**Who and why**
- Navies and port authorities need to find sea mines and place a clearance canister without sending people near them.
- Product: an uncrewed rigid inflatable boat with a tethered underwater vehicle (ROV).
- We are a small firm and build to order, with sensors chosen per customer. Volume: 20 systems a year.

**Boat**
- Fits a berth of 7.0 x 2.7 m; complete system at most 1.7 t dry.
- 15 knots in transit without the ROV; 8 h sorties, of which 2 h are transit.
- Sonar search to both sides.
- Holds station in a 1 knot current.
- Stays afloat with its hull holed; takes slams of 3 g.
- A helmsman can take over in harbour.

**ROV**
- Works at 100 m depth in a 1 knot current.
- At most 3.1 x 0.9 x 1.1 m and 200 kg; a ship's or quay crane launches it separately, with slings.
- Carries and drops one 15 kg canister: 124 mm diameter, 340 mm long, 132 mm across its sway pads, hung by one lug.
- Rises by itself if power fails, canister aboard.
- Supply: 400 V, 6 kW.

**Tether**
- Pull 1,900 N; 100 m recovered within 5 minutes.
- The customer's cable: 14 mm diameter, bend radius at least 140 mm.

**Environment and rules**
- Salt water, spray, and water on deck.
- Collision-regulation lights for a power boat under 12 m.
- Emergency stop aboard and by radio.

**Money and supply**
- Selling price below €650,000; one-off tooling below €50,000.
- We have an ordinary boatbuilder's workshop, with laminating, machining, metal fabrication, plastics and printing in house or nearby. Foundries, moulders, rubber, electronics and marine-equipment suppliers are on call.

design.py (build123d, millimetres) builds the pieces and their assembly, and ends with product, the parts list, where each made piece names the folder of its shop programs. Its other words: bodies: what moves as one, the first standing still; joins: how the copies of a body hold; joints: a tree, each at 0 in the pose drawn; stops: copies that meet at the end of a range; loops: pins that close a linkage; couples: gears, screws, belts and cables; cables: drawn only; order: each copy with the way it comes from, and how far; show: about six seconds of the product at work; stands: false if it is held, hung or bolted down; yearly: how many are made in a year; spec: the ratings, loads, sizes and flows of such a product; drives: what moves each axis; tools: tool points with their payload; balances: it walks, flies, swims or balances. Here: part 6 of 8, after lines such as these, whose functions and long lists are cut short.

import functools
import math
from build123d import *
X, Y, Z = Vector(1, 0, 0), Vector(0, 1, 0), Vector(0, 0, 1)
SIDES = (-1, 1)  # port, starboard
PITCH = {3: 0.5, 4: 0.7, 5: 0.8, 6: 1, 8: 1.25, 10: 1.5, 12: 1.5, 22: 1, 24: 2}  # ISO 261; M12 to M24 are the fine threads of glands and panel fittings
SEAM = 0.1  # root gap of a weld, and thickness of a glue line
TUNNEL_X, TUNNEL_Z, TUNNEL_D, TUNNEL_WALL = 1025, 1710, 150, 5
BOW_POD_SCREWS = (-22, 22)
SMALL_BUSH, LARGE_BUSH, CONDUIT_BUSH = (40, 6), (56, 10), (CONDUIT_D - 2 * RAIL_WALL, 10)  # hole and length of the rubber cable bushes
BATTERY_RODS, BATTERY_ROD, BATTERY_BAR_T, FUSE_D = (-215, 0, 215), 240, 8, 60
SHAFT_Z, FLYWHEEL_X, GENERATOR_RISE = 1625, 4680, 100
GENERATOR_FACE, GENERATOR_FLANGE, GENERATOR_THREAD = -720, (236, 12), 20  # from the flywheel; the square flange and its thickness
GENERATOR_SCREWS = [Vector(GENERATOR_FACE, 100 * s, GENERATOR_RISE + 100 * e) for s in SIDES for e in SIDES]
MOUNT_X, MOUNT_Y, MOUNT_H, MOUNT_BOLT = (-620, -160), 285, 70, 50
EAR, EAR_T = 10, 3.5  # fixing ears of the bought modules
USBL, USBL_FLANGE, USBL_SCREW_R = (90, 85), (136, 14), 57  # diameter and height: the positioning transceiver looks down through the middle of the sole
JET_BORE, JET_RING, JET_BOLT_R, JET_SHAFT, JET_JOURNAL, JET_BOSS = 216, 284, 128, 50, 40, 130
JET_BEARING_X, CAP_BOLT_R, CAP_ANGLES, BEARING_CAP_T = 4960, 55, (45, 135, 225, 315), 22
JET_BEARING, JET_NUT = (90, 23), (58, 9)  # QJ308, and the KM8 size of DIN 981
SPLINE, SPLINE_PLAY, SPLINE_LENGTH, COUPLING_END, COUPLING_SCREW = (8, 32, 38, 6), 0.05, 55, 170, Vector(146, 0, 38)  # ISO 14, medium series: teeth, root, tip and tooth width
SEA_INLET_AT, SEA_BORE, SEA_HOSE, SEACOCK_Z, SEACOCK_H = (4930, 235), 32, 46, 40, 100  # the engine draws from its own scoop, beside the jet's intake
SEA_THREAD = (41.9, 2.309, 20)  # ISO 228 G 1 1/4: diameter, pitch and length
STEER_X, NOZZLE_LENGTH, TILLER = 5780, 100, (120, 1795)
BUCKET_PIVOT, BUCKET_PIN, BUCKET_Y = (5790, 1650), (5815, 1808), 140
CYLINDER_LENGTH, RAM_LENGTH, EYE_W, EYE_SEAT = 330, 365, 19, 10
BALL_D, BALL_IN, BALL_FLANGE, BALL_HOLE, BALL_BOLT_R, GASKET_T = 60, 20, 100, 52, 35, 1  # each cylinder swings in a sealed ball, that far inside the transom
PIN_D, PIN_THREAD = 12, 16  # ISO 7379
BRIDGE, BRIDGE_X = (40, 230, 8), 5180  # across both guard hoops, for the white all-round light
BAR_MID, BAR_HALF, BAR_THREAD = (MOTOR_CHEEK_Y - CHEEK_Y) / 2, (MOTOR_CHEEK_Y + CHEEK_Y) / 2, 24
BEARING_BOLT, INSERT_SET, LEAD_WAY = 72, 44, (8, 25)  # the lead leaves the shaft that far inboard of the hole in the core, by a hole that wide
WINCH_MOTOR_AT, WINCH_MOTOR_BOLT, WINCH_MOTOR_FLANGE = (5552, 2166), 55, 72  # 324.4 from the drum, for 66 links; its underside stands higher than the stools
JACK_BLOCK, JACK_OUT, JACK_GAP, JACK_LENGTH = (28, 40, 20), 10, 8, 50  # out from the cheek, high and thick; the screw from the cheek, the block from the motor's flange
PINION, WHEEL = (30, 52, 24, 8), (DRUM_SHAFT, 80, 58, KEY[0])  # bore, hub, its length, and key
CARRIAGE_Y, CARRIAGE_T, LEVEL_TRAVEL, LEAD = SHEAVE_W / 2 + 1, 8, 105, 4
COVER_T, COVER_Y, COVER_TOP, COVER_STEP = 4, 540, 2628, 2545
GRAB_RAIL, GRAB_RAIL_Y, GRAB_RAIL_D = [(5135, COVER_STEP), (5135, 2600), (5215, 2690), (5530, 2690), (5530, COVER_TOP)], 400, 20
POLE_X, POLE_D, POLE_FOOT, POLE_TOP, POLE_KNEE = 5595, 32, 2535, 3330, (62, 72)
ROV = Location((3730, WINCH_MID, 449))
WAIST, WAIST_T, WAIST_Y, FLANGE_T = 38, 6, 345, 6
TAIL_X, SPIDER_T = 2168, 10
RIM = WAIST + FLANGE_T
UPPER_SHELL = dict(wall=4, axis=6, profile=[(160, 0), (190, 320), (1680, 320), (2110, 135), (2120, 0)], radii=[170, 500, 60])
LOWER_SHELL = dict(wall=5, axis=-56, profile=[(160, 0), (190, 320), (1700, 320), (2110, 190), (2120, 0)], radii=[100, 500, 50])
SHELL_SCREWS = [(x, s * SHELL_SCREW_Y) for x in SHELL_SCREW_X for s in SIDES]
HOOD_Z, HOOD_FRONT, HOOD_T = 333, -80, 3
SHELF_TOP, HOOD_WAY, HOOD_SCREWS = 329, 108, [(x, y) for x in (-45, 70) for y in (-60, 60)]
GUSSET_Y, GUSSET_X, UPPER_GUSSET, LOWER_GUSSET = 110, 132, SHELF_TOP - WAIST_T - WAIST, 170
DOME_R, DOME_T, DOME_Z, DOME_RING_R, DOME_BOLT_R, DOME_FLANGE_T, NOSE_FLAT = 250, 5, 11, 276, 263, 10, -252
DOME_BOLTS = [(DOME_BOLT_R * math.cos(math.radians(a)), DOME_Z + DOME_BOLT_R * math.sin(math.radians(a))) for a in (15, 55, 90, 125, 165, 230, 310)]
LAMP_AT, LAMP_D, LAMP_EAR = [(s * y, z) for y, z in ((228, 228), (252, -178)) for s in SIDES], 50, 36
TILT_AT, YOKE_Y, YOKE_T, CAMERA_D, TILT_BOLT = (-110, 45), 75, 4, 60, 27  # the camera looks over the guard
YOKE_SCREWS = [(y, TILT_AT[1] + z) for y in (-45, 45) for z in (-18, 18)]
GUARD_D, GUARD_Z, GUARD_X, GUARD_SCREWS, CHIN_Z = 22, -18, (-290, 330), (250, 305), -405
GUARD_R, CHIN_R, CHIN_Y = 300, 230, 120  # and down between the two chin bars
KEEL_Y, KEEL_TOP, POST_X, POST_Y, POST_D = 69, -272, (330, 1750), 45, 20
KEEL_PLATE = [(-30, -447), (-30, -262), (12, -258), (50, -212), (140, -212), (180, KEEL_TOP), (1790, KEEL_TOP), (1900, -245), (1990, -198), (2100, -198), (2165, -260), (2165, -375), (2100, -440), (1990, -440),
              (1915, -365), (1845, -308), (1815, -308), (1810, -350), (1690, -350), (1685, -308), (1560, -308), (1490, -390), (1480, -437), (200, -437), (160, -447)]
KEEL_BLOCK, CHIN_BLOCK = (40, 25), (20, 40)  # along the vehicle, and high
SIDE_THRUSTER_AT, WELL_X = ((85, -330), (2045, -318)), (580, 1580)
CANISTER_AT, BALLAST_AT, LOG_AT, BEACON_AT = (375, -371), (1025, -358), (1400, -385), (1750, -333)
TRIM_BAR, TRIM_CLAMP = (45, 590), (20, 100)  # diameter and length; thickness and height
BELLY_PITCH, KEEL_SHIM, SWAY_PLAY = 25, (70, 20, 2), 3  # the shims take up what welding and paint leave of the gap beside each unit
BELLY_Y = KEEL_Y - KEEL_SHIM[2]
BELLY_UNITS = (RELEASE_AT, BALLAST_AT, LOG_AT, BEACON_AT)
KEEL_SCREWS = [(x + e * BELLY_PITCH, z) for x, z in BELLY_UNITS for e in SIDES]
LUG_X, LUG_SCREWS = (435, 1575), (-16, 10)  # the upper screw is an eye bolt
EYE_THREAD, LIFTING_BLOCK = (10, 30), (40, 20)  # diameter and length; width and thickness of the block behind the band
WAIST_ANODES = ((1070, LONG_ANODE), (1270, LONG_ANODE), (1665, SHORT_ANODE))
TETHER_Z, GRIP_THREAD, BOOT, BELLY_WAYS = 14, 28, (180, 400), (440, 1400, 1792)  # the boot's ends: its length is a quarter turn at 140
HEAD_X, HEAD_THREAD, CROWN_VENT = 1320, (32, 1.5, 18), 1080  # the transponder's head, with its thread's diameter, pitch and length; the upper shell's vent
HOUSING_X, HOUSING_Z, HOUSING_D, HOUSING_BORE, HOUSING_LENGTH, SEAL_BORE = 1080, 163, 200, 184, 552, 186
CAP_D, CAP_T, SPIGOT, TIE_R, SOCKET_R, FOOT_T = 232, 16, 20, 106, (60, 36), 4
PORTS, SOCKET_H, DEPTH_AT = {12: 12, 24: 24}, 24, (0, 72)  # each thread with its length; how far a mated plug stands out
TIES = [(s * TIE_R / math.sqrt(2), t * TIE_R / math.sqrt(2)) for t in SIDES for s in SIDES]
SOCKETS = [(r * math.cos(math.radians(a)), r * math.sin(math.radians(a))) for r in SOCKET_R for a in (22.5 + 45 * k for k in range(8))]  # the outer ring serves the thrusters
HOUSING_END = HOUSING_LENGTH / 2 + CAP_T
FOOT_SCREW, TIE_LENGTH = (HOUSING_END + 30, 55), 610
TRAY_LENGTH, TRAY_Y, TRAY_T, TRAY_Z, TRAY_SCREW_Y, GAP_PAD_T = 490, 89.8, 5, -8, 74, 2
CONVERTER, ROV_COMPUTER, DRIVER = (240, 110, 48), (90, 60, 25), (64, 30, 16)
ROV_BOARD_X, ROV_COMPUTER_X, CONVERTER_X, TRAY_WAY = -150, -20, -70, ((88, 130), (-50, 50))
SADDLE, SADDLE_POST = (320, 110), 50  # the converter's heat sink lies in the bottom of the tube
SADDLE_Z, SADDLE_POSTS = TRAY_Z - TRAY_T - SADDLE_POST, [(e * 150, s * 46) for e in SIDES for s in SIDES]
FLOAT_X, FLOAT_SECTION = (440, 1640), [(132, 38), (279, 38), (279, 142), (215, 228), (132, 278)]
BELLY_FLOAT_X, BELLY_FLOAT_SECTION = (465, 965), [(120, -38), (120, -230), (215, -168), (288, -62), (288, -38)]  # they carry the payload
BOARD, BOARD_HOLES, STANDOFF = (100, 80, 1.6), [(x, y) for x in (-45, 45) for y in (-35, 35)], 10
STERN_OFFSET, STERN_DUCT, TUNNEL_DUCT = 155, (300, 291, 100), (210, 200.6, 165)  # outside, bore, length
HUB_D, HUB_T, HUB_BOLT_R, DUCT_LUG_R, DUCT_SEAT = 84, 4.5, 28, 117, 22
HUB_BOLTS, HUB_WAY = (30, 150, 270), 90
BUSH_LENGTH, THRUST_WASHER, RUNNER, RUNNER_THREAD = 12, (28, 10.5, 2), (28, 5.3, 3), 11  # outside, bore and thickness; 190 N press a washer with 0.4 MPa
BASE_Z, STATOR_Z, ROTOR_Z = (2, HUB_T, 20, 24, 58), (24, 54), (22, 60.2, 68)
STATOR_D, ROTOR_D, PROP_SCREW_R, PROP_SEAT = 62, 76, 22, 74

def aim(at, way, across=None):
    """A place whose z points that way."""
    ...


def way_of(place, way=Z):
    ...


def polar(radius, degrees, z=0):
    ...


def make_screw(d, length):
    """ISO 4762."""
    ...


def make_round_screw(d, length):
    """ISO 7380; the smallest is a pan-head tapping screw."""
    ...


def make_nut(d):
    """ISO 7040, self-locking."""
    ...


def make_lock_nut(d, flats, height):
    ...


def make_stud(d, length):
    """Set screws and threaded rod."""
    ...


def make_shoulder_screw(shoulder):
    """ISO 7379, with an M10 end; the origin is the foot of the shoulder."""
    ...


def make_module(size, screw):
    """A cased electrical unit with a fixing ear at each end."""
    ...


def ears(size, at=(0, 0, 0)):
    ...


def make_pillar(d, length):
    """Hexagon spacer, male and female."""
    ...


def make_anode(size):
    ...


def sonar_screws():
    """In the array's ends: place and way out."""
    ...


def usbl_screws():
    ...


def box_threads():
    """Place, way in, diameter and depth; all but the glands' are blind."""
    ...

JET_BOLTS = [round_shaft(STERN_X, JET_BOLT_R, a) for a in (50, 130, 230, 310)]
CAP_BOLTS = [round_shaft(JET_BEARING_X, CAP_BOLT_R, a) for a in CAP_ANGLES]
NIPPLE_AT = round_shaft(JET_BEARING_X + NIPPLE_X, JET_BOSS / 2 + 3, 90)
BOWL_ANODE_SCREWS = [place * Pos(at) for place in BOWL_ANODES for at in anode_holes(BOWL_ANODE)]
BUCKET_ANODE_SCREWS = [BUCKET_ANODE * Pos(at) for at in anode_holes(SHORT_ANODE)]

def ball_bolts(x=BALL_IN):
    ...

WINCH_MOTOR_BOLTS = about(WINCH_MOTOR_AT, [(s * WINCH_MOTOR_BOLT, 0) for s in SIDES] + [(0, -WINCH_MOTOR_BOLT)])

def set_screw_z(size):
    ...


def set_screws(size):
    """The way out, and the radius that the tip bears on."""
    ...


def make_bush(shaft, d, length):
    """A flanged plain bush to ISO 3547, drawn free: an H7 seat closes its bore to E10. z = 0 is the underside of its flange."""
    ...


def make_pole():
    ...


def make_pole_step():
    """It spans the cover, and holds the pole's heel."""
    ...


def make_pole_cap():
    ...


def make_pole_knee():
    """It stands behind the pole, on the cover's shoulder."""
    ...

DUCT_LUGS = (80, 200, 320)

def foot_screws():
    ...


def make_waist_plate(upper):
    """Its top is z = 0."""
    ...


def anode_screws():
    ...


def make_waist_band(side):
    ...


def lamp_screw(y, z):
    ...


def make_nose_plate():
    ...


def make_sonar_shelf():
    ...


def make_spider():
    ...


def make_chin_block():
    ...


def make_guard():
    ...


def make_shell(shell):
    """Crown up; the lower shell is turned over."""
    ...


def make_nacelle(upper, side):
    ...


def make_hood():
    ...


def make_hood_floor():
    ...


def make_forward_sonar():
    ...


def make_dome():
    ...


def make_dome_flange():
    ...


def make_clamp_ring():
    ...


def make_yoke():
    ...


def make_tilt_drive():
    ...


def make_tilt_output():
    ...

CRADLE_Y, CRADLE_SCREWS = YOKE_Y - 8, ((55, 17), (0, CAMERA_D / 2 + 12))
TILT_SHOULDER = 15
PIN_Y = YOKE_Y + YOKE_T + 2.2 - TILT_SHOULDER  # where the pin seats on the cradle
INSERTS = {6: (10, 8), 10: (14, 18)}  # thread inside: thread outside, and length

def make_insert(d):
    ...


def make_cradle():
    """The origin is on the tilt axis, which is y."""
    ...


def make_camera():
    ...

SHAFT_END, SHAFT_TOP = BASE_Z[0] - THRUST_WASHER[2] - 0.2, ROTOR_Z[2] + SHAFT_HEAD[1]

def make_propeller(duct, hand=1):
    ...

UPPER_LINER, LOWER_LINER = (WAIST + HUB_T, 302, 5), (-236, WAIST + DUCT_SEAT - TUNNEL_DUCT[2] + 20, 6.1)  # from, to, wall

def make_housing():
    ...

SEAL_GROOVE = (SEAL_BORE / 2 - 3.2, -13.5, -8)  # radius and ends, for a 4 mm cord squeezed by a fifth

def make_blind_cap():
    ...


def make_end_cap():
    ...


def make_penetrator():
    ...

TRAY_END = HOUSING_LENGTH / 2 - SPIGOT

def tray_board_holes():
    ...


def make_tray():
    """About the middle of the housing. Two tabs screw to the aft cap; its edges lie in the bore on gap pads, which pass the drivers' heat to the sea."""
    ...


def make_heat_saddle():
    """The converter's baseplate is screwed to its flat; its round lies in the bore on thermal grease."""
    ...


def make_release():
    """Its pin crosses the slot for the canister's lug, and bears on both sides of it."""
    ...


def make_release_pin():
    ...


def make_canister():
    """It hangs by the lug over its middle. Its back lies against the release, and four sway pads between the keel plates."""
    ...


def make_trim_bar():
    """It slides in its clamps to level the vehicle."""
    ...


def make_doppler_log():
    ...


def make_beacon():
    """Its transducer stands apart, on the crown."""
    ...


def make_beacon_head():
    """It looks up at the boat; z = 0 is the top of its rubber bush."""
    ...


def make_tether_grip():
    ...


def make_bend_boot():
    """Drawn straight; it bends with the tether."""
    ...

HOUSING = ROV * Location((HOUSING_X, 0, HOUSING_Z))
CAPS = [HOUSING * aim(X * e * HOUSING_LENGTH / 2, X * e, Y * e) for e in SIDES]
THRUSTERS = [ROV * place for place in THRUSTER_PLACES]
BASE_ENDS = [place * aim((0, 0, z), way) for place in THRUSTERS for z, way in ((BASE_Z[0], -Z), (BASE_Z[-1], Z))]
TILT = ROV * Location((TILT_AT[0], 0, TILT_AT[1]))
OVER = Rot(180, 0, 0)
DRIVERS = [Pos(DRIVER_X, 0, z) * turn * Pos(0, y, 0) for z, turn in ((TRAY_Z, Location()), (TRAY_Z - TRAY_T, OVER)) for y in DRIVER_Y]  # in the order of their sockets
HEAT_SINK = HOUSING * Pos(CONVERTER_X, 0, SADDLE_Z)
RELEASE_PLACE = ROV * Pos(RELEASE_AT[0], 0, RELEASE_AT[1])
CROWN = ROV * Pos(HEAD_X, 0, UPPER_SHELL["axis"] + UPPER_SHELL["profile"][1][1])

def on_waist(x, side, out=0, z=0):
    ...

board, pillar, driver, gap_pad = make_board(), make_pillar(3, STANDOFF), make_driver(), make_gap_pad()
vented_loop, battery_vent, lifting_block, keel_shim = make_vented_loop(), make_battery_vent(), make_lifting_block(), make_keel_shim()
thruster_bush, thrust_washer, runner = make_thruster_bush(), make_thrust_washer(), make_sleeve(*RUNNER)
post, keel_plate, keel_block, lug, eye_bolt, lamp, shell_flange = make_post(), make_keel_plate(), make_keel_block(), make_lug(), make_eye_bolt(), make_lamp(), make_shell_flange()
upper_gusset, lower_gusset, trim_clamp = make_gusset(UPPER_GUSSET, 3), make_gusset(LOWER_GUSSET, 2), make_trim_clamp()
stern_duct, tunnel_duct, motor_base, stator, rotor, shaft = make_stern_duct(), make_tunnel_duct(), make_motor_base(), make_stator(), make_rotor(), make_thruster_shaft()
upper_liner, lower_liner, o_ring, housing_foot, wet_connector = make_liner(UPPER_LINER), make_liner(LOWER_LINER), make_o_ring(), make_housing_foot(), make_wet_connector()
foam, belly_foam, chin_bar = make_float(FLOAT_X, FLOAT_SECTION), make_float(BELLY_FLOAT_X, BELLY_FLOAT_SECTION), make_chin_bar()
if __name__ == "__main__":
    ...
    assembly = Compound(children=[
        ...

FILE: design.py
        *[aim((x, s * GRAB_RAIL_Y, z - COVER_T), -Z) * make_screw(8, 16) for s in SIDES for x, z in (GRAB_RAIL[0], GRAB_RAIL[-1])],  # Rail screw
        Pos(POLE_X, 0, POLE_FOOT) * make_pole(),  # Stern pole-1
        Pos(0, 0, POLE_FOOT) * make_pole_step(),  # Pole step-1
        Pos(POLE_X, 0, POLE_TOP) * make_pole_cap(),  # Pole cap-1
        Pos(SEAM / 2, 0, SEAM / 2) * make_pole_knee(),  # Pole knee-1
        ROV * Pos(0, 0, WAIST) * make_waist_plate(True),  # Upper waist plate-1
        ROV * Pos(0, 0, WAIST_T - WAIST) * make_waist_plate(False),  # Lower waist plate-1
        ROV * make_waist_band(-1),  # Port waist band-1
        ROV * make_waist_band(1),  # Starboard waist band-1
        ROV * make_nose_plate(),  # Nose plate-1
        *[ROV * Pos(0, s * GUSSET_Y, WAIST) * upper_gusset for s in SIDES],  # Upper gusset
        *[ROV * Pos(0, s * GUSSET_Y, -WAIST - LOWER_GUSSET) * lower_gusset for s in SIDES],  # Lower gusset
        ROV * make_sonar_shelf(),  # Sonar shelf-1
        ROV * make_spider(),  # Tail spider-1
        *[ROV * Pos(x, s * POST_Y, KEEL_TOP) * post for x in POST_X for s in SIDES],  # Keel post
        *[ROV * Pos(0, s * (KEEL_Y + WAIST_T / 2), 0) * keel_plate for s in SIDES],  # Keel plate
        *[ROV * Pos(x, 0, KEEL_TOP) * keel_block for x in POST_X],  # Keel block
        ROV * Pos(KEEL_PLATE[0][0] - CHIN_BLOCK[0], 0, CHIN_Z) * make_chin_block(),  # Chin block-1
        *[ROV * aim((x, s * POST_Y, KEEL_TOP - KEEL_BLOCK[1]), -Z) * make_screw(8, 40) for x in POST_X for s in SIDES],  # Post screw
        ROV * Pos(CANISTER_AT[0], 0, CANISTER_AT[1]) * make_canister(),  # Payload canister-1
        RELEASE_PLACE * make_release(),  # Payload release-1
        RELEASE_PLACE * make_release_pin(),  # Release pin-1
        *[ROV * Pos(BALLAST_AT[0] + e * 25, 0, BALLAST_AT[1]) * trim_clamp for e in SIDES],  # Trim clamp
        ROV * Pos(BALLAST_AT[0], 0, BALLAST_AT[1] + 0.3) * make_trim_bar(),  # Trim bar-1
        *[ROV * aim((BALLAST_AT[0] + e * 25, 0, BALLAST_AT[1] + 0.3 - TRIM_BAR[0] / 2 - 20), -Z) * make_stud(10, 20) for e in SIDES],  # Trim screw
        ROV * Pos(LOG_AT[0], 0, LOG_AT[1]) * make_doppler_log(),  # Doppler log-1
        ROV * Pos(BEACON_AT[0], 0, BEACON_AT[1]) * make_beacon(),  # Transponder-1
        *[ROV * aim((x, s * BELLY_Y, z), Y * s, X) * keel_shim for s in SIDES for x, z in BELLY_UNITS],  # Keel shim
        *[ROV * aim((x, s * (KEEL_Y + WAIST_T), z), Y * s) * make_screw(6, 20) for s in SIDES for x, z in KEEL_SCREWS],  # Keel screw
        CROWN * Pos(0, 0, 3) * make_beacon_head(),  # Transponder head-1
        CROWN * Pos(0, 0, -SMALL_BUSH[1]) * OVER * make_lock_nut(HEAD_THREAD[0], 41, 7),  # Head nut-1
        ROV * make_guard(),  # Nose guard-1
        *[ROV * Pos(0, s * CHIN_Y, 0) * chin_bar for s in SIDES],  # Chin bar
        *[on_waist(x, s, GUARD_D, GUARD_Z) * make_round_screw(6, 30) for s in SIDES for x in GUARD_SCREWS],  # Guard screw
        *[on_waist(x, s) * lug for s in SIDES for x in LUG_X],  # Lashing lug
        *[on_waist(x, s, -WAIST_T) * lifting_block for s in SIDES for x in LUG_X],  # Lifting block
        *[on_waist(x, s, WAIST_T, LUG_SCREWS[0]) * make_screw(6, 12) for s in SIDES for x in LUG_X],  # Lug screw
        *[on_waist(x, s, WAIST_T, LUG_SCREWS[1]) * eye_bolt for s in SIDES for x in LUG_X],  # Eye bolt
        *[on_waist(x, s) * make_anode(size) for s in SIDES for x, size in WAIST_ANODES[:2]],  # Anode
        *[on_waist(x, s) * make_anode(size) for s in SIDES for x, size in WAIST_ANODES[2:]],  # Short anode
        *[on_waist(x, s, 10) * make_round_screw(6, 16) for s in SIDES for x in anode_screws()],  # Anode screw
        ROV * make_shell(UPPER_SHELL),  # Upper shell-1
        ROV * OVER * make_shell(LOWER_SHELL),  # Lower shell-1
        *[ROV * turn * Pos(0, 0, WAIST) * shell_flange for turn in (Location(), OVER)],  # Shell flange
        *[ROV * turn * Pos(*at, RIM) * make_round_screw(5, 12) for turn in (Location(), OVER) for at in SHELL_SCREWS],  # Shell screw
        ROV * make_nacelle(True, -1),  # Upper port nacelle-1
        ROV * make_nacelle(True, 1),  # Upper starboard nacelle-1
        ROV * OVER * make_nacelle(False, 1),  # Lower port nacelle-1
        ROV * OVER * make_nacelle(False, -1),  # Lower starboard nacelle-1
        ROV * make_hood(),  # Sonar hood-1
        ROV * make_hood_floor(),  # Hood floor-1
        ROV * make_forward_sonar(),  # Forward sonar-1
        *[ROV * aim((*at, SHELF_TOP - WAIST_T), -Z) * make_screw(6, 20) for at in HOOD_SCREWS],  # Hood screw
        ROV * aim((-DOME_FLANGE_T, 0, DOME_Z), -X) * make_dome(),  # Dome-1
        ROV * make_dome_flange(),  # Dome flange-1
        ROV * make_clamp_ring(),  # Dome ring-1
        *[ROV * aim((-DOME_FLANGE_T - WAIST_T, *at), -X) * make_screw(6, 25) for at in DOME_BOLTS],  # Dome screw
        *[ROV * aim((0, y, z), -X, Z * math.copysign(1, z)) * lamp for y, z in LAMP_AT],  # Lamp
        *[ROV * aim((-4, *lamp_screw(*at)), -X) * make_screw(5, 10) for at in LAMP_AT],  # Lamp screw
        ROV * make_yoke(),  # Camera yoke-1
        *[ROV * aim((-YOKE_T, *at), -X) * make_screw(6, 10) for at in YOKE_SCREWS],  # Yoke screw
        TILT * aim((0, YOKE_Y + YOKE_T, 0), -Y, X) * make_tilt_drive(),  # Tilt drive-1
        TILT * aim((0, YOKE_Y + YOKE_T, 0), -Y, X) * make_tilt_output(),  # Tilt drive shaft-1
        *[TILT * aim((s * TILT_BOLT, YOKE_Y + YOKE_T + 4, 0), Y) * make_screw(4, 8) for s in SIDES],  # Tilt drive screw
        TILT * aim((0, -YOKE_Y - YOKE_T, 0), -Y) * make_bush(12, 16, YOKE_T),  # Tilt bush-1
        TILT * aim((0, -PIN_Y, 0), -Y) * make_shoulder_screw(TILT_SHOULDER),  # Tilt pin-1
        TILT * make_cradle(),  # Camera cradle-1
        TILT * aim((0, -PIN_Y, 0), Y) * make_insert(10),  # Pin insert-1
        *[TILT * aim((0, y, z - 0.5), -Z) * make_insert(6) for y, z in CRADLE_SCREWS],  # Cradle insert
        TILT * make_camera(),  # Nose camera-1
        *[TILT * Pos(0, y, z) * make_stud(6, 12) for y, z in CRADLE_SCREWS],  # Cradle screw
        *[place * stern_duct for place in THRUSTERS[:4]],  # Stern duct
        *[place * tunnel_duct for place in THRUSTERS[4:]],  # Tunnel duct
        *[place * motor_base for place in THRUSTERS],  # Motor base
        *[place * thruster_bush for place in BASE_ENDS],  # Thruster bush
        *[place * thrust_washer for place in BASE_ENDS],  # Thrust washer
        *[place * stator for place in THRUSTERS],  # Thruster stator

        *[place * rotor for place in THRUSTERS],  # Thruster rotor
        *[place * shaft for place in THRUSTERS],  # Thruster shaft
        *[place * aim((0, 0, SHAFT_END), -Z) * runner for place in THRUSTERS],  # Thrust runner
        *[place * aim((0, 0, SHAFT_END - RUNNER[2]), -Z) * make_screw(5, 12) for place in THRUSTERS],  # Runner screw
        *[place * make_propeller(STERN_DUCT, -1) for place in THRUSTERS[0:4:2]],  # Port propeller
        *[place * make_propeller(STERN_DUCT) for place in THRUSTERS[1:4:2]],  # Starboard propeller
        *[place * make_propeller(TUNNEL_DUCT) for place in THRUSTERS[4:]],  # Tunnel propeller
        *[place * Pos(s * PROP_SCREW_R, 0, PROP_SEAT) * make_screw(4, 12) for place in THRUSTERS for s in SIDES],  # Propeller screw
        *[place * aim(polar(HUB_BOLT_R, a, -SPIDER_T), -Z) * make_screw(5, 25) for place in THRUSTERS[:4] for a in HUB_BOLTS],  # Stern motor screw
        *[place * aim(polar(HUB_BOLT_R, a), -Z) * make_screw(5, 20) for place in THRUSTERS[4:] for a in HUB_BOLTS],  # Tunnel motor screw
        *[place * aim(polar(DUCT_LUG_R, a, DUCT_SEAT - HUB_T), -Z) * make_screw(5, 10) for place in THRUSTERS[4:] for a in DUCT_LUGS],  # Duct screw
        *[ROV * aim((x, 0, UPPER_LINER[0]), Z, X * e) * upper_liner for x, e in zip(WELL_X, (1, -1))],  # Upper well
        *[ROV * Pos(x, 0, LOWER_LINER[0]) * lower_liner for x in WELL_X],  # Lower well
        HOUSING * aim((0, 0, 0), X) * make_housing(),  # Pressure tube-1
        CAPS[0] * make_blind_cap(),  # Blind cap-1
        CAPS[1] * make_end_cap(),  # End cap-1
        *[place * Pos(0, 0, sum(SEAL_GROOVE[1:]) / 2) * o_ring for place in CAPS],  # Cap seal
        *[CAPS[1] * Pos(*at, CAP_T) * wet_connector for at in SOCKETS],  # Wet connector
        CAPS[1] * Pos(*DEPTH_AT, CAP_T) * make_penetrator(),  # Depth sensor-1
        CAPS[1] * Pos(0, 0, CAP_T) * make_penetrator(),  # Tether penetrator-1
        *[HOUSING * aim((TIE_LENGTH / 2, *at), X) * make_stud(6, TIE_LENGTH) for at in TIES],  # Tie rod
        *[HOUSING * aim((e * (HOUSING_END + FOOT_T * (z < 0)), y, z), X * e) * make_nut(6) for e in SIDES for y, z in TIES],  # Tie nut
        *[ROV * aim((HOUSING_X + e * HOUSING_END, 0, WAIST), Z, X * e) * housing_foot for e in SIDES],  # Housing foot
        *[ROV * Pos(at + Z * FOOT_T) * make_screw(6, 10) for at in foot_screws()],  # Foot screw
        HOUSING * make_tray(),  # Electronics tray-1
        *[HOUSING * aim((TRAY_END - TRAY_T, s * TRAY_SCREW_Y, TRAY_Z + 14), -X) * make_screw(5, 16) for s in SIDES],  # Tray screw
        *[HOUSING * Pos(0, s * (TRAY_Y + GAP_PAD_T / 2), 0) * gap_pad for s in SIDES],  # Gap pad
        HOUSING * Pos(CONVERTER_X, 0, 0) * make_heat_saddle(),  # Heat saddle-1
        *[HEAT_SINK * Pos(*at, 0) * make_pillar(4, SADDLE_POST) for at in SADDLE_POSTS],  # Saddle post
        *[HEAT_SINK * Pos(*at, SADDLE_POST + TRAY_T) * make_screw(4, 12) for at in SADDLE_POSTS],  # Saddle screw
        HEAT_SINK * make_module(CONVERTER, 4),  # Converter-1
        HOUSING * Pos(ROV_COMPUTER_X, 0, TRAY_Z) * make_module(ROV_COMPUTER, 4),  # Vehicle computer-1
        *[HEAT_SINK * Pos(at + Z * EAR_T) * make_screw(4, 8) for at in ears(CONVERTER)],  # Module screw
        *[HOUSING * Pos(at) * make_screw(4, 8) for at in ears(ROV_COMPUTER, (ROV_COMPUTER_X, 0, TRAY_Z + EAR_T))],  # Module screw
        *[HOUSING * place * driver for place in DRIVERS],  # Motor driver
        HOUSING * Pos(ROV_BOARD_X, 0, TRAY_Z + STANDOFF) * board,  # Control board-2
        *[HOUSING * Pos(at) * pillar for at in tray_board_holes()],  # Board pillar
        *[HOUSING * Pos(at + Z * (STANDOFF + BOARD[2])) * make_screw(3, 6) for at in tray_board_holes()],  # Board screw
        *[ROV * Pos(sum(FLOAT_X) / 2, 0, 0) * Rot(0, 0, 90 - 90 * s) * foam for s in SIDES],  # Float
        *[ROV * Pos(sum(BELLY_FLOAT_X) / 2, 0, 0) * Rot(0, 0, 90 - 90 * s) * belly_foam for s in SIDES],  # Belly float
        ROV * aim((TAIL_X + SPIDER_T, 0, TETHER_Z), X) * make_tether_grip(),  # Tether grip-1
        ROV * aim((TAIL_X + SPIDER_T, 0, TETHER_Z), X) * make_bend_boot(),  # Bend restrictor-1
        ROV * aim((TAIL_X, 0, TETHER_Z), -X, Y) * make_lock_nut(24, 30, 16),  # Grip nut-1
    ])


# Pieces

PLATE, BAR, STAINLESS, NYLON = "aluminium 5052-H32", "aluminium 6061-T6", "stainless steel 316", "PA12"
GREY, LIGHT_GREY, DECK_GREY, BLACK, SILVER, BARE = "#a9a8a3 paint", "#c6c6c6 paint", "#85878a paint", "#1c1d20 paint", "#9a9c9e paint", "aluminium"
ORANGE, DEEP_ORANGE, ROV_ORANGE, DARK, WHITE = "#fdb467 plastic", "#f6420d rubber", "#fb4420 plastic", "#1c1d20 plastic", "#e8e6e0 plastic"


def made(material, finish, names):
    return {name: {"folder": name.lower().replace(" ", "_"), "material": material, "finish": finish} for name in names.split(", ")}


def bought(what, finish, material, grams, *threads):
    return {"bought": what, "finish": finish, "material": material, "grams": grams, **({"threads": list(threads)} if threads else {})}


def standard(what, names):
    return {name: {"bought": what, "finish": "stainless steel", "material": STAINLESS} for name in names.split(", ")}


def thread(d, at, way, length, male=False, pitch=None):
    return {"male": male, "d": d, "pitch": pitch or PITCH[d], "from": Vector(at), "to": Vector(at) + way * length}


def stud_thread(d=10, length=11):
    return thread(d, (0, 0, 0), -Z, length, True)


def hub_threads(size):
    return [thread(8, way * size[1] / 2 + Z * set_screw_z(size), -way, size[1] / 2 - seat) for way, seat in set_screws(size)]


def insert_threads(d):
    """Outside, it cuts its own thread."""
    outside, length = INSERTS[d]
    return thread(d, (0, 0, 0), Z, length), thread(outside, (0, 0, 0), Z, length, True, -1.5)


def belly_threads():
    return [thread(6, (e * BELLY_PITCH, s * BELLY_Y, 0), Y * -s, 14) for s in SIDES for e in SIDES]


ENGINE_UNIT = "inboard diesel motor 115 kW at 3600 rpm with 500 N m electric multi-plate clutch, splined coupling, strainer, high exhaust riser and 2:1 front power take-off"
JET_UNIT = "waterjet pump 216 mm with steering nozzle and reverse bucket"
CYLINDER_UNIT = "electric screw cylinder 24 V 120 W 2500 N, 200 mm stroke, IP68, with brake, position sensor, CAN driver and sealed through-transom ball mount"
BOW_UNIT = "tunnel thruster 24 V 1500 W 300 N with built-in driver and saddle gasket"
HELM_UNIT = "electronic helm 24 V with friction brake and 400 mm wheel"
THROTTLE_UNIT = "side-mount single-lever electronic control 24 V for engine speed and bucket, with neutral detent and friction brake"
SIDELIGHT_UNIT = "LED navigation sidelight 24 V 2 W"
WINCH_UNIT = "marine deck geared motor 400 V 1500 W 1750 rpm, sealed to IP67 with its 20:1 gearbox, spring-applied brake and encoder"
LEVEL_UNIT = "closed-loop stepper motor 60 mm, 24 V 120 W 3 N m, IP67, with 2:1 gearhead, absolute encoder and CAN driver"
SLIP_UNIT = "sealed marine slip ring, IP68, 12 circuits 600 V 10 A"
TILT_UNIT = "subsea rotary actuator 24 V 10 W, 100 m, worm 80:1, with absolute encoder and two shaft seals"
THRUSTER_UNIT = "frameless potted outrunner motor 48 V 600 W 4.5 N m"
RELEASE_UNIT = "subsea pin release with screw motor, 24 V 10 W 400 N, 26 mm stroke, self-locking, 300 m"
BAND = "neoprene rubbing band, 3 mm with fender ridge, cut to length"
TREAD = "neoprene tread strip 3 mm, cut to length"
SKIRT = "neoprene-coated tie strip 3 mm, cut to length"
SEAL = "closed-cell EPDM foam strip 8 x 4.5, cut to length and glued to a ring"
BOX_UNIT = "cast enclosure 350 x 420 x 134, IP67, with lid seal and tapped for its fittings"

PIECES = {
    **made(PLATE, GREY, "Port bottom plate, Starboard bottom plate, Port topside, Starboard topside, Transom, Port upper spray rail, Starboard upper spray rail, Port lower spray rail, Starboard lower spray rail"),
    **made(PLATE, DECK_GREY, "Deck, Foredeck, Bow hatch, Console hatch, Tank hatch"),
    **made(PLATE, BARE, "Stringer, Bow bulkhead, Tank bulkhead, Engine bulkhead, Side frame, Battery shelf, Tank bed, Engine bed, Fore floor, Middle floor, Aft floor"),
    **made(BAR, BARE, "Backing pad, Pump pad, Heat saddle"),
    **made(PLATE, BARE, "Tank body, Tank end, Tank top, Bed knee, Tank baffle, Battery bar, Winch base, Port cheek, Starboard cheek, Drum flange, Electronics tray"),
    **made(BAR, BARE, "Conduit, Drum core, Drum shaft, Long stop, Short stop, Stool"),
    **made(BAR, GREY, "Bow tunnel"),
    **made(PLATE, LIGHT_GREY, "Keel fairing, Fairing frame, Fairing sole, Fairing wall, Fairing wing, Engine box, Engine box end, Mast doubler"),
    **made(PLATE, SILVER, "Front mast hoop, Aft mast hoop, Low rung, High rung, Mast platform, Turret guard, Pole cap, Pole knee, Nose guard, Chin bar"),
    **made(BAR, SILVER, "Stern pole"),
    **made(PLATE, "#fb9a4a paint", "Winch cover, Port cover side, Starboard cover side"),
    **made(PLATE, BLACK, "Mast foot, Upper waist plate, Lower waist plate, Port waist band, Starboard waist band, Nose plate, Upper gusset, Lower gusset, Sonar shelf, Tail spider"),
    **made(PLATE, BLACK, "Keel plate, Lashing lug, Dome ring, Camera yoke, Housing foot, Trim clamp"),
    **made(BAR, BLACK, "Keel post, Keel block, Chin block"),
    **made(BAR, "black anodised aluminium", "Motor base, Pressure tube, End cap, Blind cap"),
    **made(STAINLESS, "stainless steel", "Grab rail, Rail bar, Console rail, Guide bar, Sheave axle, Thruster shaft, Trim bar"),
    **made("fabric", ORANGE, "Port bow chamber, Starboard bow chamber, Port bow underside, Starboard bow underside, Shoulder chamber, Shoulder underside, Mid chamber, Aft chamber, Stern cone, Collar baffle"),
    **made("PVC", DARK, "Upper well, Lower well"),
    **made("HDPE", "#bdbdb2 plastic", "Console"),
    **made("acrylic", "#2c2f33 plastic", "Windscreen"),
    **made("acrylic", "clear", "Dome, Dome flange"),
    **made("ABS", ROV_ORANGE, "Upper shell, Lower shell, Sonar hood"),
    **made("ABS", DARK, "Shell flange, Hood floor"),
    **made("ABS", "#c6c6c6 plastic", "Sonar pane"),
    **made(NYLON, "#fb4420 paint", "Upper port nacelle, Upper starboard nacelle, Lower port nacelle, Lower starboard nacelle"),
    **made(PLATE, "#e8e6e0 paint", "Port tunnel bezel, Starboard tunnel bezel"),
    **made(NYLON, "#a5231d plastic", "Camera cradle"),
    **made("PA6-GF30", DARK, "Stern duct, Tunnel duct"),
    **made(NYLON, "#55585e plastic", "Port propeller, Starboard propeller, Tunnel propeller"),
    **made("foam", "#e6d9a0 plastic", "Float, Belly float"),  # rigid closed-cell PVC foam for 300 m
    **made("FR4", "green", "Control board"),
    **made(PLATE, DECK_GREY, "Battery hatch, Coaming side, Coaming end"),
    **made(PLATE, GREY, "Bow carrier, Shoulder carrier, Side carrier, Port upper rail side, Starboard upper rail side, Port lower rail side, Starboard lower rail side"),
    **made(PLATE, GREY, "Port bow spray rail, Starboard bow spray rail, Port bow rail side, Starboard bow rail side"),
    **made(PLATE, "#fb9a4a paint", "Pole step"),
    **made(PLATE, BLACK, "Screen strip"),
    **made(PLATE, BARE, "Screen pad, Helm plate, Battery frame, Motor cheek, Carriage plate"),
    **made(PLATE, BARE, "Jack block, Keel shim"),
    **made(PLATE, BLACK, "Lifting block"),
    **made(PLATE, SILVER, "Light bridge, Light bracket"),
    **made(NYLON, DARK, "Bell mouth"),
    "Jet intake": bought("weld-in waterjet intake 216 mm with grate and ride plate", BLACK, "aluminium A356", 34000, *[thread(10, at, -X, 24) for at in JET_BOLTS], *[thread(8, at, X, 20) for at in CAP_BOLTS],
                         thread(6, NIPPLE_AT, -Z, 10)),
    "Stator bowl": bought(JET_UNIT, BLACK, "aluminium A356", 5500, *[thread(6, place.position, way_of(place, -Z), 15) for place in BOWL_ANODE_SCREWS]),
    "Jet shaft": bought(JET_UNIT, "stainless steel", STAINLESS, 13200, thread(JET_JOURNAL, (JET_BEARING_X - JET_NUT[1] - 2, 0, 0), X, JET_NUT[1] + 2, True, 1.5)),
    "Impeller": bought(JET_UNIT, "stainless steel", STAINLESS, 5000),
    "Steering nozzle": bought(JET_UNIT, BLACK, "aluminium A356", 1700, thread(10, (0, TILLER[0], TILLER[1] - SHAFT_Z - EYE_SEAT), -Z, PIN_THREAD)),
    "Reverse bucket": bought(JET_UNIT, BLACK, "aluminium A356", 3200, thread(10, (BUCKET_PIN[0], -BUCKET_Y - 10, BUCKET_PIN[1]), Y, PIN_THREAD), *[thread(6, place.position, -Y, 10) for place in BUCKET_ANODE_SCREWS]),
    "Jet face seal": bought("mechanical face seal 50 x 70 x 25", "stainless steel", STAINLESS, 260),
    "Back lip seal": bought("shaft seal DIN 3760 AS 50 x 80 x 8", "black rubber", "rubber NBR", 45),
    "Front lip seal": bought("shaft seal DIN 3760 AS 38 x 52 x 7", "black rubber", "rubber NBR", 15),
    "Jet bearing outer ring": bought("four-point ball bearing QJ308", "steel", "bearing steel 100Cr6", 450),
    "Jet bearing inner ring": bought("four-point ball bearing QJ308", "steel", "bearing steel 100Cr6", 300),
    "Jet shaft nut": bought("self-locking shaft nut M40 x 1.5", "steel", "steel C45", 90, thread(JET_JOURNAL, (0, 0, 0), Z, JET_NUT[1], False, 1.5)),
    "Jet bearing cap": bought("end cover for a 90 mm bearing, with seal seat and gasket", BLACK, BAR, 560),
    "Grease nipple": bought("grease nipple DIN 71412 M6", "stainless steel", STAINLESS, 3, stud_thread(6, 5)),
    "Sea inlet": bought("weld-in sea inlet G 1 1/4", BARE, BAR, 140, thread(SEA_THREAD[0], (0, 0, SEACOCK_Z - 5), Z, SEA_THREAD[2] + 5, True, SEA_THREAD[1])),
    "Inlet scoop": bought("weld-on scoop strainer for a G 1 1/4 inlet", GREY, BAR, 70),
    "Seacock": bought("full-bore composite ball seacock G 1 1/4 with 38 mm hose tail, hand lever and clip-on 24 V 10 W drive, IP67", DARK, "PA6-GF30", 900, thread(SEA_THREAD[0], (0, 0, 0), Z, SEA_THREAD[2], False, SEA_THREAD[1])),
    "Hull anode": bought("bolt-on zinc anode 200 x 80 x 20", "zinc", "zinc", 2250),
    "Bowl anode": bought("bolt-on zinc anode 62 x 56 x 10", "zinc", "zinc", 230),
    "Bucket anode": bought("bolt-on zinc anode 90 x 26 x 10", "zinc", "zinc", 150),
    "Engine": bought(ENGINE_UNIT, "#3c5a78 paint", "cast iron", 264000, *[thread(10, at, X, GENERATOR_THREAD) for at in GENERATOR_SCREWS]),
    "Generator": bought("flanged variable-speed generator 400 V 10 kW, 2000 to 7200 rpm, splined for the power take-off", SILVER, "aluminium A356", 32000),
    "Flywheel coupling": bought(ENGINE_UNIT, "blackened steel", "steel C45", 9000, thread(10, COUPLING_SCREW, -Z, 20)),
    "Engine mount": bought("marine rubber engine mount, 100 kg, M12 stud", "zinc steel", "mild steel S235", 950, thread(12, (0, 0, MOUNT_H + 32), -Z, 32, True, 1.75)),
    "Cylinder": bought(CYLINDER_UNIT, SILVER, BAR, 2600),
    "Cylinder rod": bought(CYLINDER_UNIT, "stainless steel", STAINLESS, 650),
    "Ball socket": bought(CYLINDER_UNIT, "black anodised aluminium", BAR, 500, *[thread(6, at, -X, 12) for at in ball_bolts(BALL_IN - GASKET_T)]),
    **{name: bought(CYLINDER_UNIT, "black rubber", "rubber NBR", 6) for name in ("Ball seal", "Rod seal", "Socket gasket")},
    "Exhaust outlet": bought("weld-in transom exhaust outlet 76 mm with flap", GREY, BAR, 200),
    "Bilge outlet": bought("weld-in hose outlet 24 mm with flap", GREY, BAR, 50),
    "Vented loop": bought("weld-in vented loop 24 mm with anti-siphon valve", DECK_GREY, BAR, 380),
    "Battery vent": bought("weld-in gooseneck vent 50 mm with float valve and flame screen", DECK_GREY, BAR, 850),
    "Drain plug": bought("weld-in drain socket 24 mm with captive screw plug", GREY, BAR, 40),
    "Scupper flap": bought("rubber scupper flap 100 x 70", "black rubber", "rubber EPDM", 20),
    "Deck coupler": bought("keyed feed-through coupler with two plugs, IP68, 600 V 20 A, M22 x 1", DARK, "PA6-GF30", 60, stud_thread(22, 12)),
    "Conduit grommet": bought("rubber cable bush for a 66 mm hole", "black rubber", "rubber EPDM", 12),
    "Bow thruster pod": bought(BOW_UNIT, BLACK, "aluminium A356", 2200, *[thread(8, (0, y, TUNNEL_D / 2 - TUNNEL_WALL), -Z, 19) for y in BOW_POD_SCREWS]),
    "Bow propeller": bought(BOW_UNIT, "#c8402f plastic", "PA6-GF30", 190),
    "Keel transducer": bought("through-hull echo sounder 24 V 3 W", DARK, "PA6-GF30", 700, thread(24, (0, 0, 0), -Z, 35, True)),
    "Transducer nut": bought("lock nut M24 x 2", DARK, "PA6-GF30", 10, thread(24, (0, 0, 0), Z, 10)),
    "Gland nut": bought("lock nut M12 x 1.5", "stainless steel", STAINLESS, 9, thread(12, (0, 0, 0), Z, 8)),
    "Panel nut": bought("panel nut M22 x 1", DARK, "PA6", 2, thread(22, (0, 0, 0), Z, 6)),
    "Grip nut": bought("lock nut M24 x 2, 30 across flats", "stainless steel", STAINLESS, 42, thread(24, (0, 0, 0), Z, 16)),
    "Earth boss": bought("weld-on earth boss with M8 stud", BARE, BAR, 25, thread(8, (0, 0, 34), -Z, 16, True)),
    "Small grommet": bought("rubber cable bush for a 40 mm hole", "black rubber", "rubber EPDM", 5),
    "Large grommet": bought("rubber cable bush for a 56 mm hole", "black rubber", "rubber EPDM", 10),
    **{f"{name} seal": bought(SEAL, "black rubber", "foam", grams) for name, grams in (("Bow hatch", 8), ("Battery hatch", 12), ("Console hatch", 13), ("Tank hatch", 18), ("Winch base", 14))},
    "Bilge pump": bought("bilge pump 24 V 50 W with level switch (on at 20 mm), non-return valve and snap-off strainer base", "#c0281e plastic", "ABS", 450),
    "Sonar array": bought("side-scan sonar array 24 V 20 W, potted", DARK, "PA6", 14000, *[thread(8, at, -way, 18) for at, way in sonar_screws()]),
    "Air valve": bought("inflation and relief valve 63 mm, opening at 0.3 bar, with rubber flange", "#77797c rubber", "rubber CR", 55),
    **{name: bought("seam tape 50 mm, CSM-coated polyester, cut to length", ORANGE, "fabric", grams) for name, grams in (("Bow tape", 290), ("Shoulder tape", 350), ("Cone tape", 140))},
    "Bow rubbing band": bought(BAND, DEEP_ORANGE, "rubber CR", 6800),
    "Port shoulder band": bought(BAND, DEEP_ORANGE, "rubber CR", 8000),
    "Starboard shoulder band": bought(BAND, DEEP_ORANGE, "rubber CR", 8000),
    "Port side band": bought(BAND, DEEP_ORANGE, "rubber CR", 16500),
    "Starboard side band": bought(BAND, DEEP_ORANGE, "rubber CR", 16500),
    "Port skirt": bought(SKIRT, "#fdb467 rubber", "rubber CR", 5000),
    "Starboard skirt": bought(SKIRT, "#fdb467 rubber", "rubber CR", 5000),
    "Port fore tread": bought(TREAD, "#dd5518 rubber", "rubber CR", 1000),
    "Starboard fore tread": bought(TREAD, "#dd5518 rubber", "rubber CR", 1000),
    "Port aft tread": bought(TREAD, "#dd5518 rubber", "rubber CR", 3600),
    "Starboard aft tread": bought(TREAD, "#dd5518 rubber", "rubber CR", 3600),
    "Grab handle": bought("glue-on rubber grab handle", "#4a4b4d rubber", "rubber CR", 150),
    "Bow fairlead": bought("glue-on rubber bow fender with fairlead", "#fdb467 rubber", "rubber CR", 1600),
    "Cleat pad": bought("glue-on mooring cleat 240 mm on a rubber pad", "#fdb467 rubber", "rubber CR", 850),
    "Cleat": bought("glue-on mooring cleat 240 mm on a rubber pad", "stainless steel", STAINLESS, 900),
    "Fuel filler": bought("weld-in fuel filler 50 mm with neck and vented cap", BARE, BAR, 480),
    "Fuel pick-up": bought("weld-in fuel pick-up and return with anti-siphon valve", BARE, BAR, 160),
    "Battery": bought("AGM battery 12 V 100 Ah", DARK, "PP", 31000),
    "Battery liner": bought("EPDM strip 10 x 3, cut to length", "black rubber", "rubber EPDM", 35),
    "Fuse block": bought("battery terminal clamp with remote isolator and sealed fuses of 300, 80, 80, 40 and five of 5 A", "#c0281e plastic", "PBT-GF30", 320),
    "Control box": bought(BOX_UNIT, SILVER, "aluminium A356", 7200, *[thread(d, at, way, depth) for at, way, d, depth in box_threads()]),
    "Control box lid": bought(BOX_UNIT, SILVER, "aluminium A356", 1600),
    "Engine lid": bought("flush deck hatch 1020 x 760 with sealed lid and two catches", "#c6c6c6 plastic", "ASA", 7000),
    "Master computer": bought("fanless computer 24 V 25 W with satellite receiver and inertial unit", BLACK, BAR, 950),
    "Radio": bought("data and video radio 24 V 15 W with stop channel", SILVER, BAR, 280),
    "Safety relay": bought("safety relay 24 V with 100 A contactor and fuse block", "#e0b81e plastic", "PC V0", 520),
    "Power unit": bought("sealed power unit, IP67: 400 V 6 kW tether supply with contactor, insulation monitor and modem, 24 V 60 A charger, fuses", SILVER, BAR, 19000),
    "Winch inverter": bought("sealed inverter 400 V 1.5 kW with brake output and safe stop", SILVER, BAR, 4200),
    "Generator converter": bought("sealed converter for a variable-speed generator, IP67: active rectifier and inverter, steady 400 V three-phase, 10 kW", SILVER, BAR, 14000),
    "Thermal camera": bought("thermal camera ball 24 V 12 W", "#a9c8e6 paint", BAR, 2700, stud_thread()),
    "Mast camera": bought("marine colour camera 24 V 6 W", "#3a3b3d paint", BAR, 650, stud_thread()),
    "Floodlight": bought("LED floodlight 24 V 30 W", "#4a4b4d paint", BAR, 800, stud_thread()),
    "Whip antenna": bought("whip antenna 470 mm", SILVER, "PBT-GF30", 250, stud_thread()),
    "Satellite antenna": bought("satellite navigation antenna", WHITE, "ASA", 200, stud_thread()),
    "Sidelight": bought(SIDELIGHT_UNIT, WHITE, "PC", 290, stud_thread(6, 14)),
    "Port lens": bought(SIDELIGHT_UNIT, "#4a0d14 plastic", "PC", 30),
    "Starboard lens": bought(SIDELIGHT_UNIT, "#0d4a26 plastic", "PC", 30),
    "All-round light": bought("LED all-round white navigation light 24 V 2 W, 2 miles, IP67", WHITE, "PC", 60, stud_thread(8, BRIDGE[2])),
    "Helm": bought(HELM_UNIT, "#3a3b3d paint", "aluminium A356", 2400),
    "Steering wheel": bought(HELM_UNIT, DARK, "PA6-GF30", 1500),
    "Access hatch": bought("round inspection hatch 210 mm with sealed screw lid", WHITE, "ASA", 420),
    "Throttle": bought(THROTTLE_UNIT, DARK, "ASA", 260, stud_thread(22, 30)),
    "Throttle lever": bought(THROTTLE_UNIT, "#3a3b3d paint", "aluminium A356", 240),
    "Stop button": bought("emergency stop button 22 mm, 24 V 6 A, IP67", "#c0281e plastic", "PC V0", 70, stud_thread(22, 12)),
    "Key switch": bought("key switch 22 mm, 24 V 6 A, IP67", DARK, "PC V0", 60, stud_thread(22, 12)),
    "Console rail washer": bought("large washer ISO 7093 for M8", "stainless steel", STAINLESS, 6),
    "Drum bearing": bought("sealed flange bearing UCFL208", "#2f5d46 paint", "cast iron", 1100),
    "Drum bearing insert": bought("sealed flange bearing UCFL208", "steel", "bearing steel 100Cr6", 400, thread(8, (0, 27, INSERT_SET), -Y, 7)),
    "Winch motor": bought(WINCH_UNIT, "#3c5a78 paint", "aluminium A356", 24000, *[thread(8, (WINCH_MOTOR_AT[0] - x, z - WINCH_MOTOR_AT[1], 0), -Z, 14) for x, z in WINCH_MOTOR_BOLTS]),
    "Winch motor shaft": bought(WINCH_UNIT, "steel", "steel C45", 480),
    "Small sprocket": bought("sprocket 12B, 12 teeth, hardened, bore 30 with keyway", "zinc steel", "steel C45", 520, *hub_threads(PINION)),
    "Chain wheel": bought("sprocket 12B, 48 teeth, bore 40 with keyway", "zinc steel", "steel C45", 7000, *hub_threads(WHEEL)),
    "Drum key": bought("parallel key DIN 6885 B 12 x 8 x 63", "stainless steel", STAINLESS, 48),
    "Chain": bought("plated roller chain 12B, 66 links with connecting link", "zinc steel", "steel C45", 1470),
    "Slip ring": bought(SLIP_UNIT, BLACK, BAR, 900),
    "Slip ring rotor": bought(SLIP_UNIT, BARE, BAR, 200),
    "Lead screw": bought("lead screw Tr 20 x 4 with machined ends", "stainless steel", STAINLESS, 900, thread(20, (0, 0, 20 - BAR_HALF), Z, 2 * BAR_HALF - 22.2, True, LEAD), thread(5, (0, 10, 12 - BAR_HALF), -Y, 6)),
    "Lead nut": bought("flanged nut Tr 20 x 4", "brass", "phosphor bronze", 220, thread(20, (0, 0, 8), -Z, 44, False, LEAD)),
    "Lead screw bush": bought("flanged plastic bush 12 x 16 x 4", WHITE, "acetal (POM)", 1),
    "Lead screw collar": bought("slit clamp collar 12 x 28 x 11", "stainless steel", STAINLESS, 42),
    "Sheave": bought("cast nylon sheave 320 x 40 for 14 mm cable, root 280, bushed for a 40 mm axle", DARK, "PA6", 2200),
    "Guide bush": bought("flanged linear plain bearing 25 x 40 x 112, polymer lined", "black anodised aluminium", BAR, 240),
    "Carriage spacer": bought("spacer sleeve 20 x 9 x 42", BARE, BAR, 28),
    "Axle washer": bought("shaft end washer 50 x 9 x 4", "stainless steel", STAINLESS, 60),
    "Tilt bush": bought("flanged plastic bush 12 x 16 x 4", WHITE, "acetal (POM)", 1),
    "Thruster bush": bought("plastic sleeve bush 10 x 14 x 12, for use under water", WHITE, "acetal (POM)", 2),
    "Thrust washer": bought("grooved water-lubricated composite thrust washer 10.5 x 28 x 2", "#6b4a2b plastic", "phenolic laminate", 2),
    "Thrust runner": bought("ground shaft end washer 28 x 5.3 x 3", "stainless steel", STAINLESS, 14),
    "Level wind motor": bought(LEVEL_UNIT, BLACK, BAR, 2500),
    "Level wind motor shaft": bought(LEVEL_UNIT, "steel", "steel C45", 25),
    "Rod pin": bought("shoulder screw ISO 7379 12 x 20", "stainless steel", STAINLESS, 42, stud_thread(10, PIN_THREAD)),
    "Tilt pin": bought("shoulder screw ISO 7379 12 x 15", "stainless steel", STAINLESS, 38, stud_thread(10, PIN_THREAD)),
    "Board pillar": bought("hexagon spacer M3 x 10, male and female", "brass", "brass C360", 2, stud_thread(3, 4.5), thread(3, (0, 0, STANDOFF), -Z, 7)),
    "Saddle post": bought("hexagon spacer M4 x 50, male and female", "brass", "brass C360", 18, stud_thread(4, 6), thread(4, (0, 0, SADDLE_POST), -Z, 8)),
    "Pin insert": bought("self-tapping threaded insert M10 x 18", "stainless steel", STAINLESS, 9, *insert_threads(10)),
    "Cradle insert": bought("self-tapping threaded insert M6 x 8", "stainless steel", STAINLESS, 3, *insert_threads(6)),
    "Payload canister": bought("inert drop canister 15 kg with lug and sway pads", "#303238 paint", STAINLESS, 15000),
    "Payload release": bought(RELEASE_UNIT, "#303238 paint", BAR, 1100, *belly_threads()),
    "Release pin": bought(RELEASE_UNIT, "stainless steel", STAINLESS, 45),
    "Doppler log": bought("Doppler log and altimeter 24 V 8 W, 300 m", "#303238 paint", BAR, 2600, *belly_threads()),
    "Transponder": bought("acoustic positioning transponder 24 V 5 W for a remote transducer, 300 m", "#45474d paint", BAR, 1400, *belly_threads()),
    "Transponder head": bought("remote hemispherical transducer for the transponder, 300 m, M32 x 1.5", DARK, "PA6-GF30", 60, thread(HEAD_THREAD[0], (0, 0, 0), -Z, HEAD_THREAD[2], True, HEAD_THREAD[1])),
    "Head nut": bought("lock nut M32 x 1.5", DARK, "PA6-GF30", 6, thread(HEAD_THREAD[0], (0, 0, 0), Z, 7, False, HEAD_THREAD[1])),
    "Positioning transceiver": bought("flush-mount USBL acoustic positioning transceiver 24 V 10 W, potted", DARK, "PA6-GF30", 1200, *[thread(6, at, Z, USBL_FLANGE[1]) for at in usbl_screws()]),
    "Forward sonar": bought("multibeam imaging sonar 120 degrees, 24 V 25 W, 300 m", DARK, BAR, 3600, *[thread(6, (*at, HOOD_Z), Z, 14) for at in HOOD_SCREWS]),
    "Anode": bought("bolt-on zinc anode 180 x 26 x 10", "zinc", "zinc", 310),
    "Short anode": bought("bolt-on zinc anode 90 x 26 x 10", "zinc", "zinc", 150),
    "Eye bolt": bought("swivel eye bolt M10 x 30, 400 kg in any direction", "stainless steel", STAINLESS, 120, stud_thread(*EYE_THREAD)),
    "Lamp": bought("subsea LED lamp 24 V 15 W, 300 m", "#303238 paint", BAR, 380),
    "Nose camera": bought("subsea colour camera 24 V 4 W, 300 m", SILVER, BAR, 520),
    "Tilt drive": bought(TILT_UNIT, "#2a3a78 paint", BAR, 520),
    "Tilt drive shaft": bought(TILT_UNIT, "stainless steel", STAINLESS, 50),
    "Thruster stator": bought(THRUSTER_UNIT, "copper", "electrical steel M270-35A", 480),
    "Thruster rotor": bought(THRUSTER_UNIT, "stainless steel", "stainless steel 430", 620, *[thread(4, (s * PROP_SCREW_R, 0, ROTOR_Z[2]), -Z, 7.8) for s in SIDES]),
    "Depth sensor": bought("depth and temperature sensor 5 V, 100 m, M24 bulkhead", "stainless steel", STAINLESS, 150, stud_thread(24, PORTS[24])),
    "Tether penetrator": bought("bulkhead connector 600 V 20 A, 100 m, M24", "stainless steel", STAINLESS, 160, stud_thread(24, PORTS[24])),
    "Tether grip": bought("tether termination for 14 mm cable, 10 kN, M24, with 220 mm bend restrictor", "stainless steel", STAINLESS, 1500, stud_thread(24, GRIP_THREAD)),
    "Bend restrictor": bought("tether termination for 14 mm cable, 10 kN, M24, with 220 mm bend restrictor", "#f08a4a rubber", "TPU", 160),
    "Converter": bought("baseplate-cooled DC converter 400 V to 48 V 5 kW and 24 V 200 W, with fuses", SILVER, BAR, 2400),
    "Vehicle computer": bought("embedded computer 24 V 10 W with tether modem, Ethernet switch and inertial unit", BLACK, BAR, 190),
    "Motor driver": bought("sensorless brushless driver 48 V 25 A", "#2a5aa8 plastic", BAR, 55),
    "Box gland": bought("IP68 cable gland, 3 to 6.5 mm, M12 x 1.5, with O-ring", DARK, "PA6", 5, stud_thread(12, 8)),
    "Hull gland": bought("compression cable penetrator, M12 x 1.5, with O-ring", "stainless steel", STAINLESS, 26, stud_thread(12, 14)),
    "Wet connector": bought("wet-mate bulkhead socket with plug, 15 A, 300 m, M12 x 1.5, with O-ring", "black rubber", STAINLESS, 35, stud_thread(12, PORTS[12])),
    "Gap pad": bought("thermal gap pad 2 mm, cut to strips", "#8fa6c4 rubber", "silicone", 12),
    "Cap seal": {"bought": "ORING 178x4", "material": "rubber NBR"},
    **standard(f"ROD M6x{TIE_LENGTH}", "Tie rod"),
    **standard(f"ROD M6x{BATTERY_ROD}", "Battery rod"),
    **standard("ISO7040 M6", "Tie nut, Battery nut"),
    **standard("ISO7040 M8", "Earth nut, Carriage nut"),
    **standard("ISO7040 M12", "Mount nut"),
    **standard("ISO7040 M14", "Bearing nut"),
    **standard("TAPPING 2.9x13", "Access screw"),
    **standard("ISO4026 M5x6", "Lead set screw"),
    **standard("ISO4026 M6x8", "Slip ring set screw"),
    **standard("ISO4026 M6x12", "Cradle screw"),
    **standard("ISO4026 M8x10", "Set screw"),
    **standard("ISO4026 M10x20", "Coupling screw, Trim screw"),
    **standard("ISO7380 M5x12", "Shell screw"),
    **standard("ISO7380 M6x12", "Hatch screw, Flap screw"),
    **standard("ISO7380 M6x16", "Anode screw, Transceiver screw"),
    **standard("ISO7380 M6x20", "Helm screw, Jet anode screw"),
    **standard("ISO7380 M6x25", "Screen screw"),
    **standard("ISO7380 M6x30", "Guard screw"),
    **standard("ISO7380 M8x20", "Fairing screw"),
    **standard("ISO7380 M8x40", "Mast screw"),
    **standard("ISO4762 M3x6", "Board screw"),
    **standard("ISO4762 M3x12", "Inspection screw"),
    **standard("ISO4762 M4x8", "Module screw, Tilt drive screw"),
    **standard("ISO4762 M4x12", "Propeller screw, Lid screw, Saddle screw"),
    **standard("ISO4762 M4x16", "Level motor screw"),
    **standard("ISO4762 M5x10", "Lamp screw, Duct screw"),
    **standard("ISO4762 M5x12", "Runner screw"),
    **standard("ISO4762 M5x16", "Tray screw, Nut screw"),
    **standard("ISO4762 M5x20", "Tunnel motor screw"),
    **standard("ISO4762 M5x25", "Stern motor screw"),
    **standard("ISO4762 M6x10", "Box screw, Power screw, Engine box screw, Yoke screw, Foot screw"),
    **standard("ISO4762 M6x12", "Cover screw, Lug screw"),
    **standard("ISO4762 M6x20", "Hood screw, Socket screw, Keel screw"),
    **standard("ISO4762 M6x25", "Dome screw"),
    **standard("ISO4762 M8x16", "Rail screw"),
    **standard("ISO4762 M8x20", "Array screw, Pod screw, Tank screw, Console rail screw"),
    **standard("ISO4762 M8x25", "Guide screw, Console screw, Winch motor screw"),
    **standard("ISO4762 M8x30", "Winch screw, Slip ring screw"),
    **standard("ISO4762 M8x40", "Post screw, Cap screw, Hull anode screw"),
    **standard("ISO4762 M8x70", "Carriage screw"),
    **standard("ISO4762 M10x20", "Mount screw"),
    **standard("ISO4762 M10x30", "Generator screw"),
    **standard("ISO4762 M10x30", "Bowl screw"),
    **standard(f"ISO4017 M8x{JACK_LENGTH}", "Jack screw"),
    **standard("ISO4017 M14x45", "Bearing screw"),
    **standard("ISO4032 M8", "Jack nut"),
    **standard("ISO7089 M8", "Winch motor washer"),
}


def copies(text):
    """'Deck, Stringer 2, Side frame 1..3' is Deck-1, Stringer-2 and three side frames."""
    names = []
    for item in text.split(", "):
        name, _, numbers = item.rpartition(" ")
        if not numbers[0].isdigit():
            name, numbers = item, "1"
        first, _, last = numbers.partition("..")
        names += [f"{name}-{k}" for k in range(int(first), int(last or first) + 1)]
    return names


def nth(name, k, count):
    """The k-th set of that many copies."""
    return f"{name} {count * k - count + 1}..{count * k}"


def join(how, these, those):
    return [[a, b, how] for a in copies(these) for b in copies(those)]


# Joins. Aluminium is MIG welded, with unbroken seams round shell, decks and bulkheads; the collar's parts are glued with two-part adhesive, grommets and
# the engine lid with polyurethane sealant. Every screw in a tapped hole gets thread locker, and sealant where it passes hull or deck

HAND = {-1: "Port", 1: "Starboard"}
JOINS = [
    *join("weld", "Port bottom plate, Starboard bottom plate", "Transom, Jet intake, Bow tunnel, Bow bulkhead, Tank bulkhead, Engine bulkhead, Fore floor, Middle floor, Aft floor, Pump pad 1..4"),
    *join("weld", "Port bottom plate", "Starboard bottom plate, Port topside, Stringer 1, Side frame 1, Side frame 3, Side frame 5, Backing pad 1..4, Bed knee 1..2, Port upper spray rail, Port lower spray rail"),
    *join("weld", "Starboard bottom plate", "Starboard topside, Stringer 2, Side frame 2, Side frame 4, Side frame 6, Backing pad 5..8, Bed knee 3..4, Starboard upper spray rail, Starboard lower spray rail"),
    *join("weld", "Port topside, Starboard topside", "Transom, Deck, Foredeck, Bow bulkhead, Tank bulkhead, Engine bulkhead"),
    *join("weld", "Port topside", "Starboard topside"),
    *join("weld", "Deck", "Bow bulkhead, Tank bulkhead, Engine bulkhead, Vented loop 1..4, Battery vent 1..2"),
    *join("weld", "Starboard bottom plate", "Sea inlet, Inlet scoop"),
    *join("weld", "Stringer 1..2", "Transom, Bow bulkhead, Tank bulkhead, Engine bulkhead, Battery shelf, Deck"),
    *join("weld", "Stringer 1", "Tank bed 1, Engine bed 1, Bed knee 1..2"),
    *join("weld", "Stringer 2", "Tank bed 2, Engine bed 2, Bed knee 3..4"),
    *join("weld", "Battery shelf", "Battery frame, Fore floor, Middle floor, Aft floor"),
    *join("weld", "Conduit", "Tank bulkhead, Engine bulkhead"),
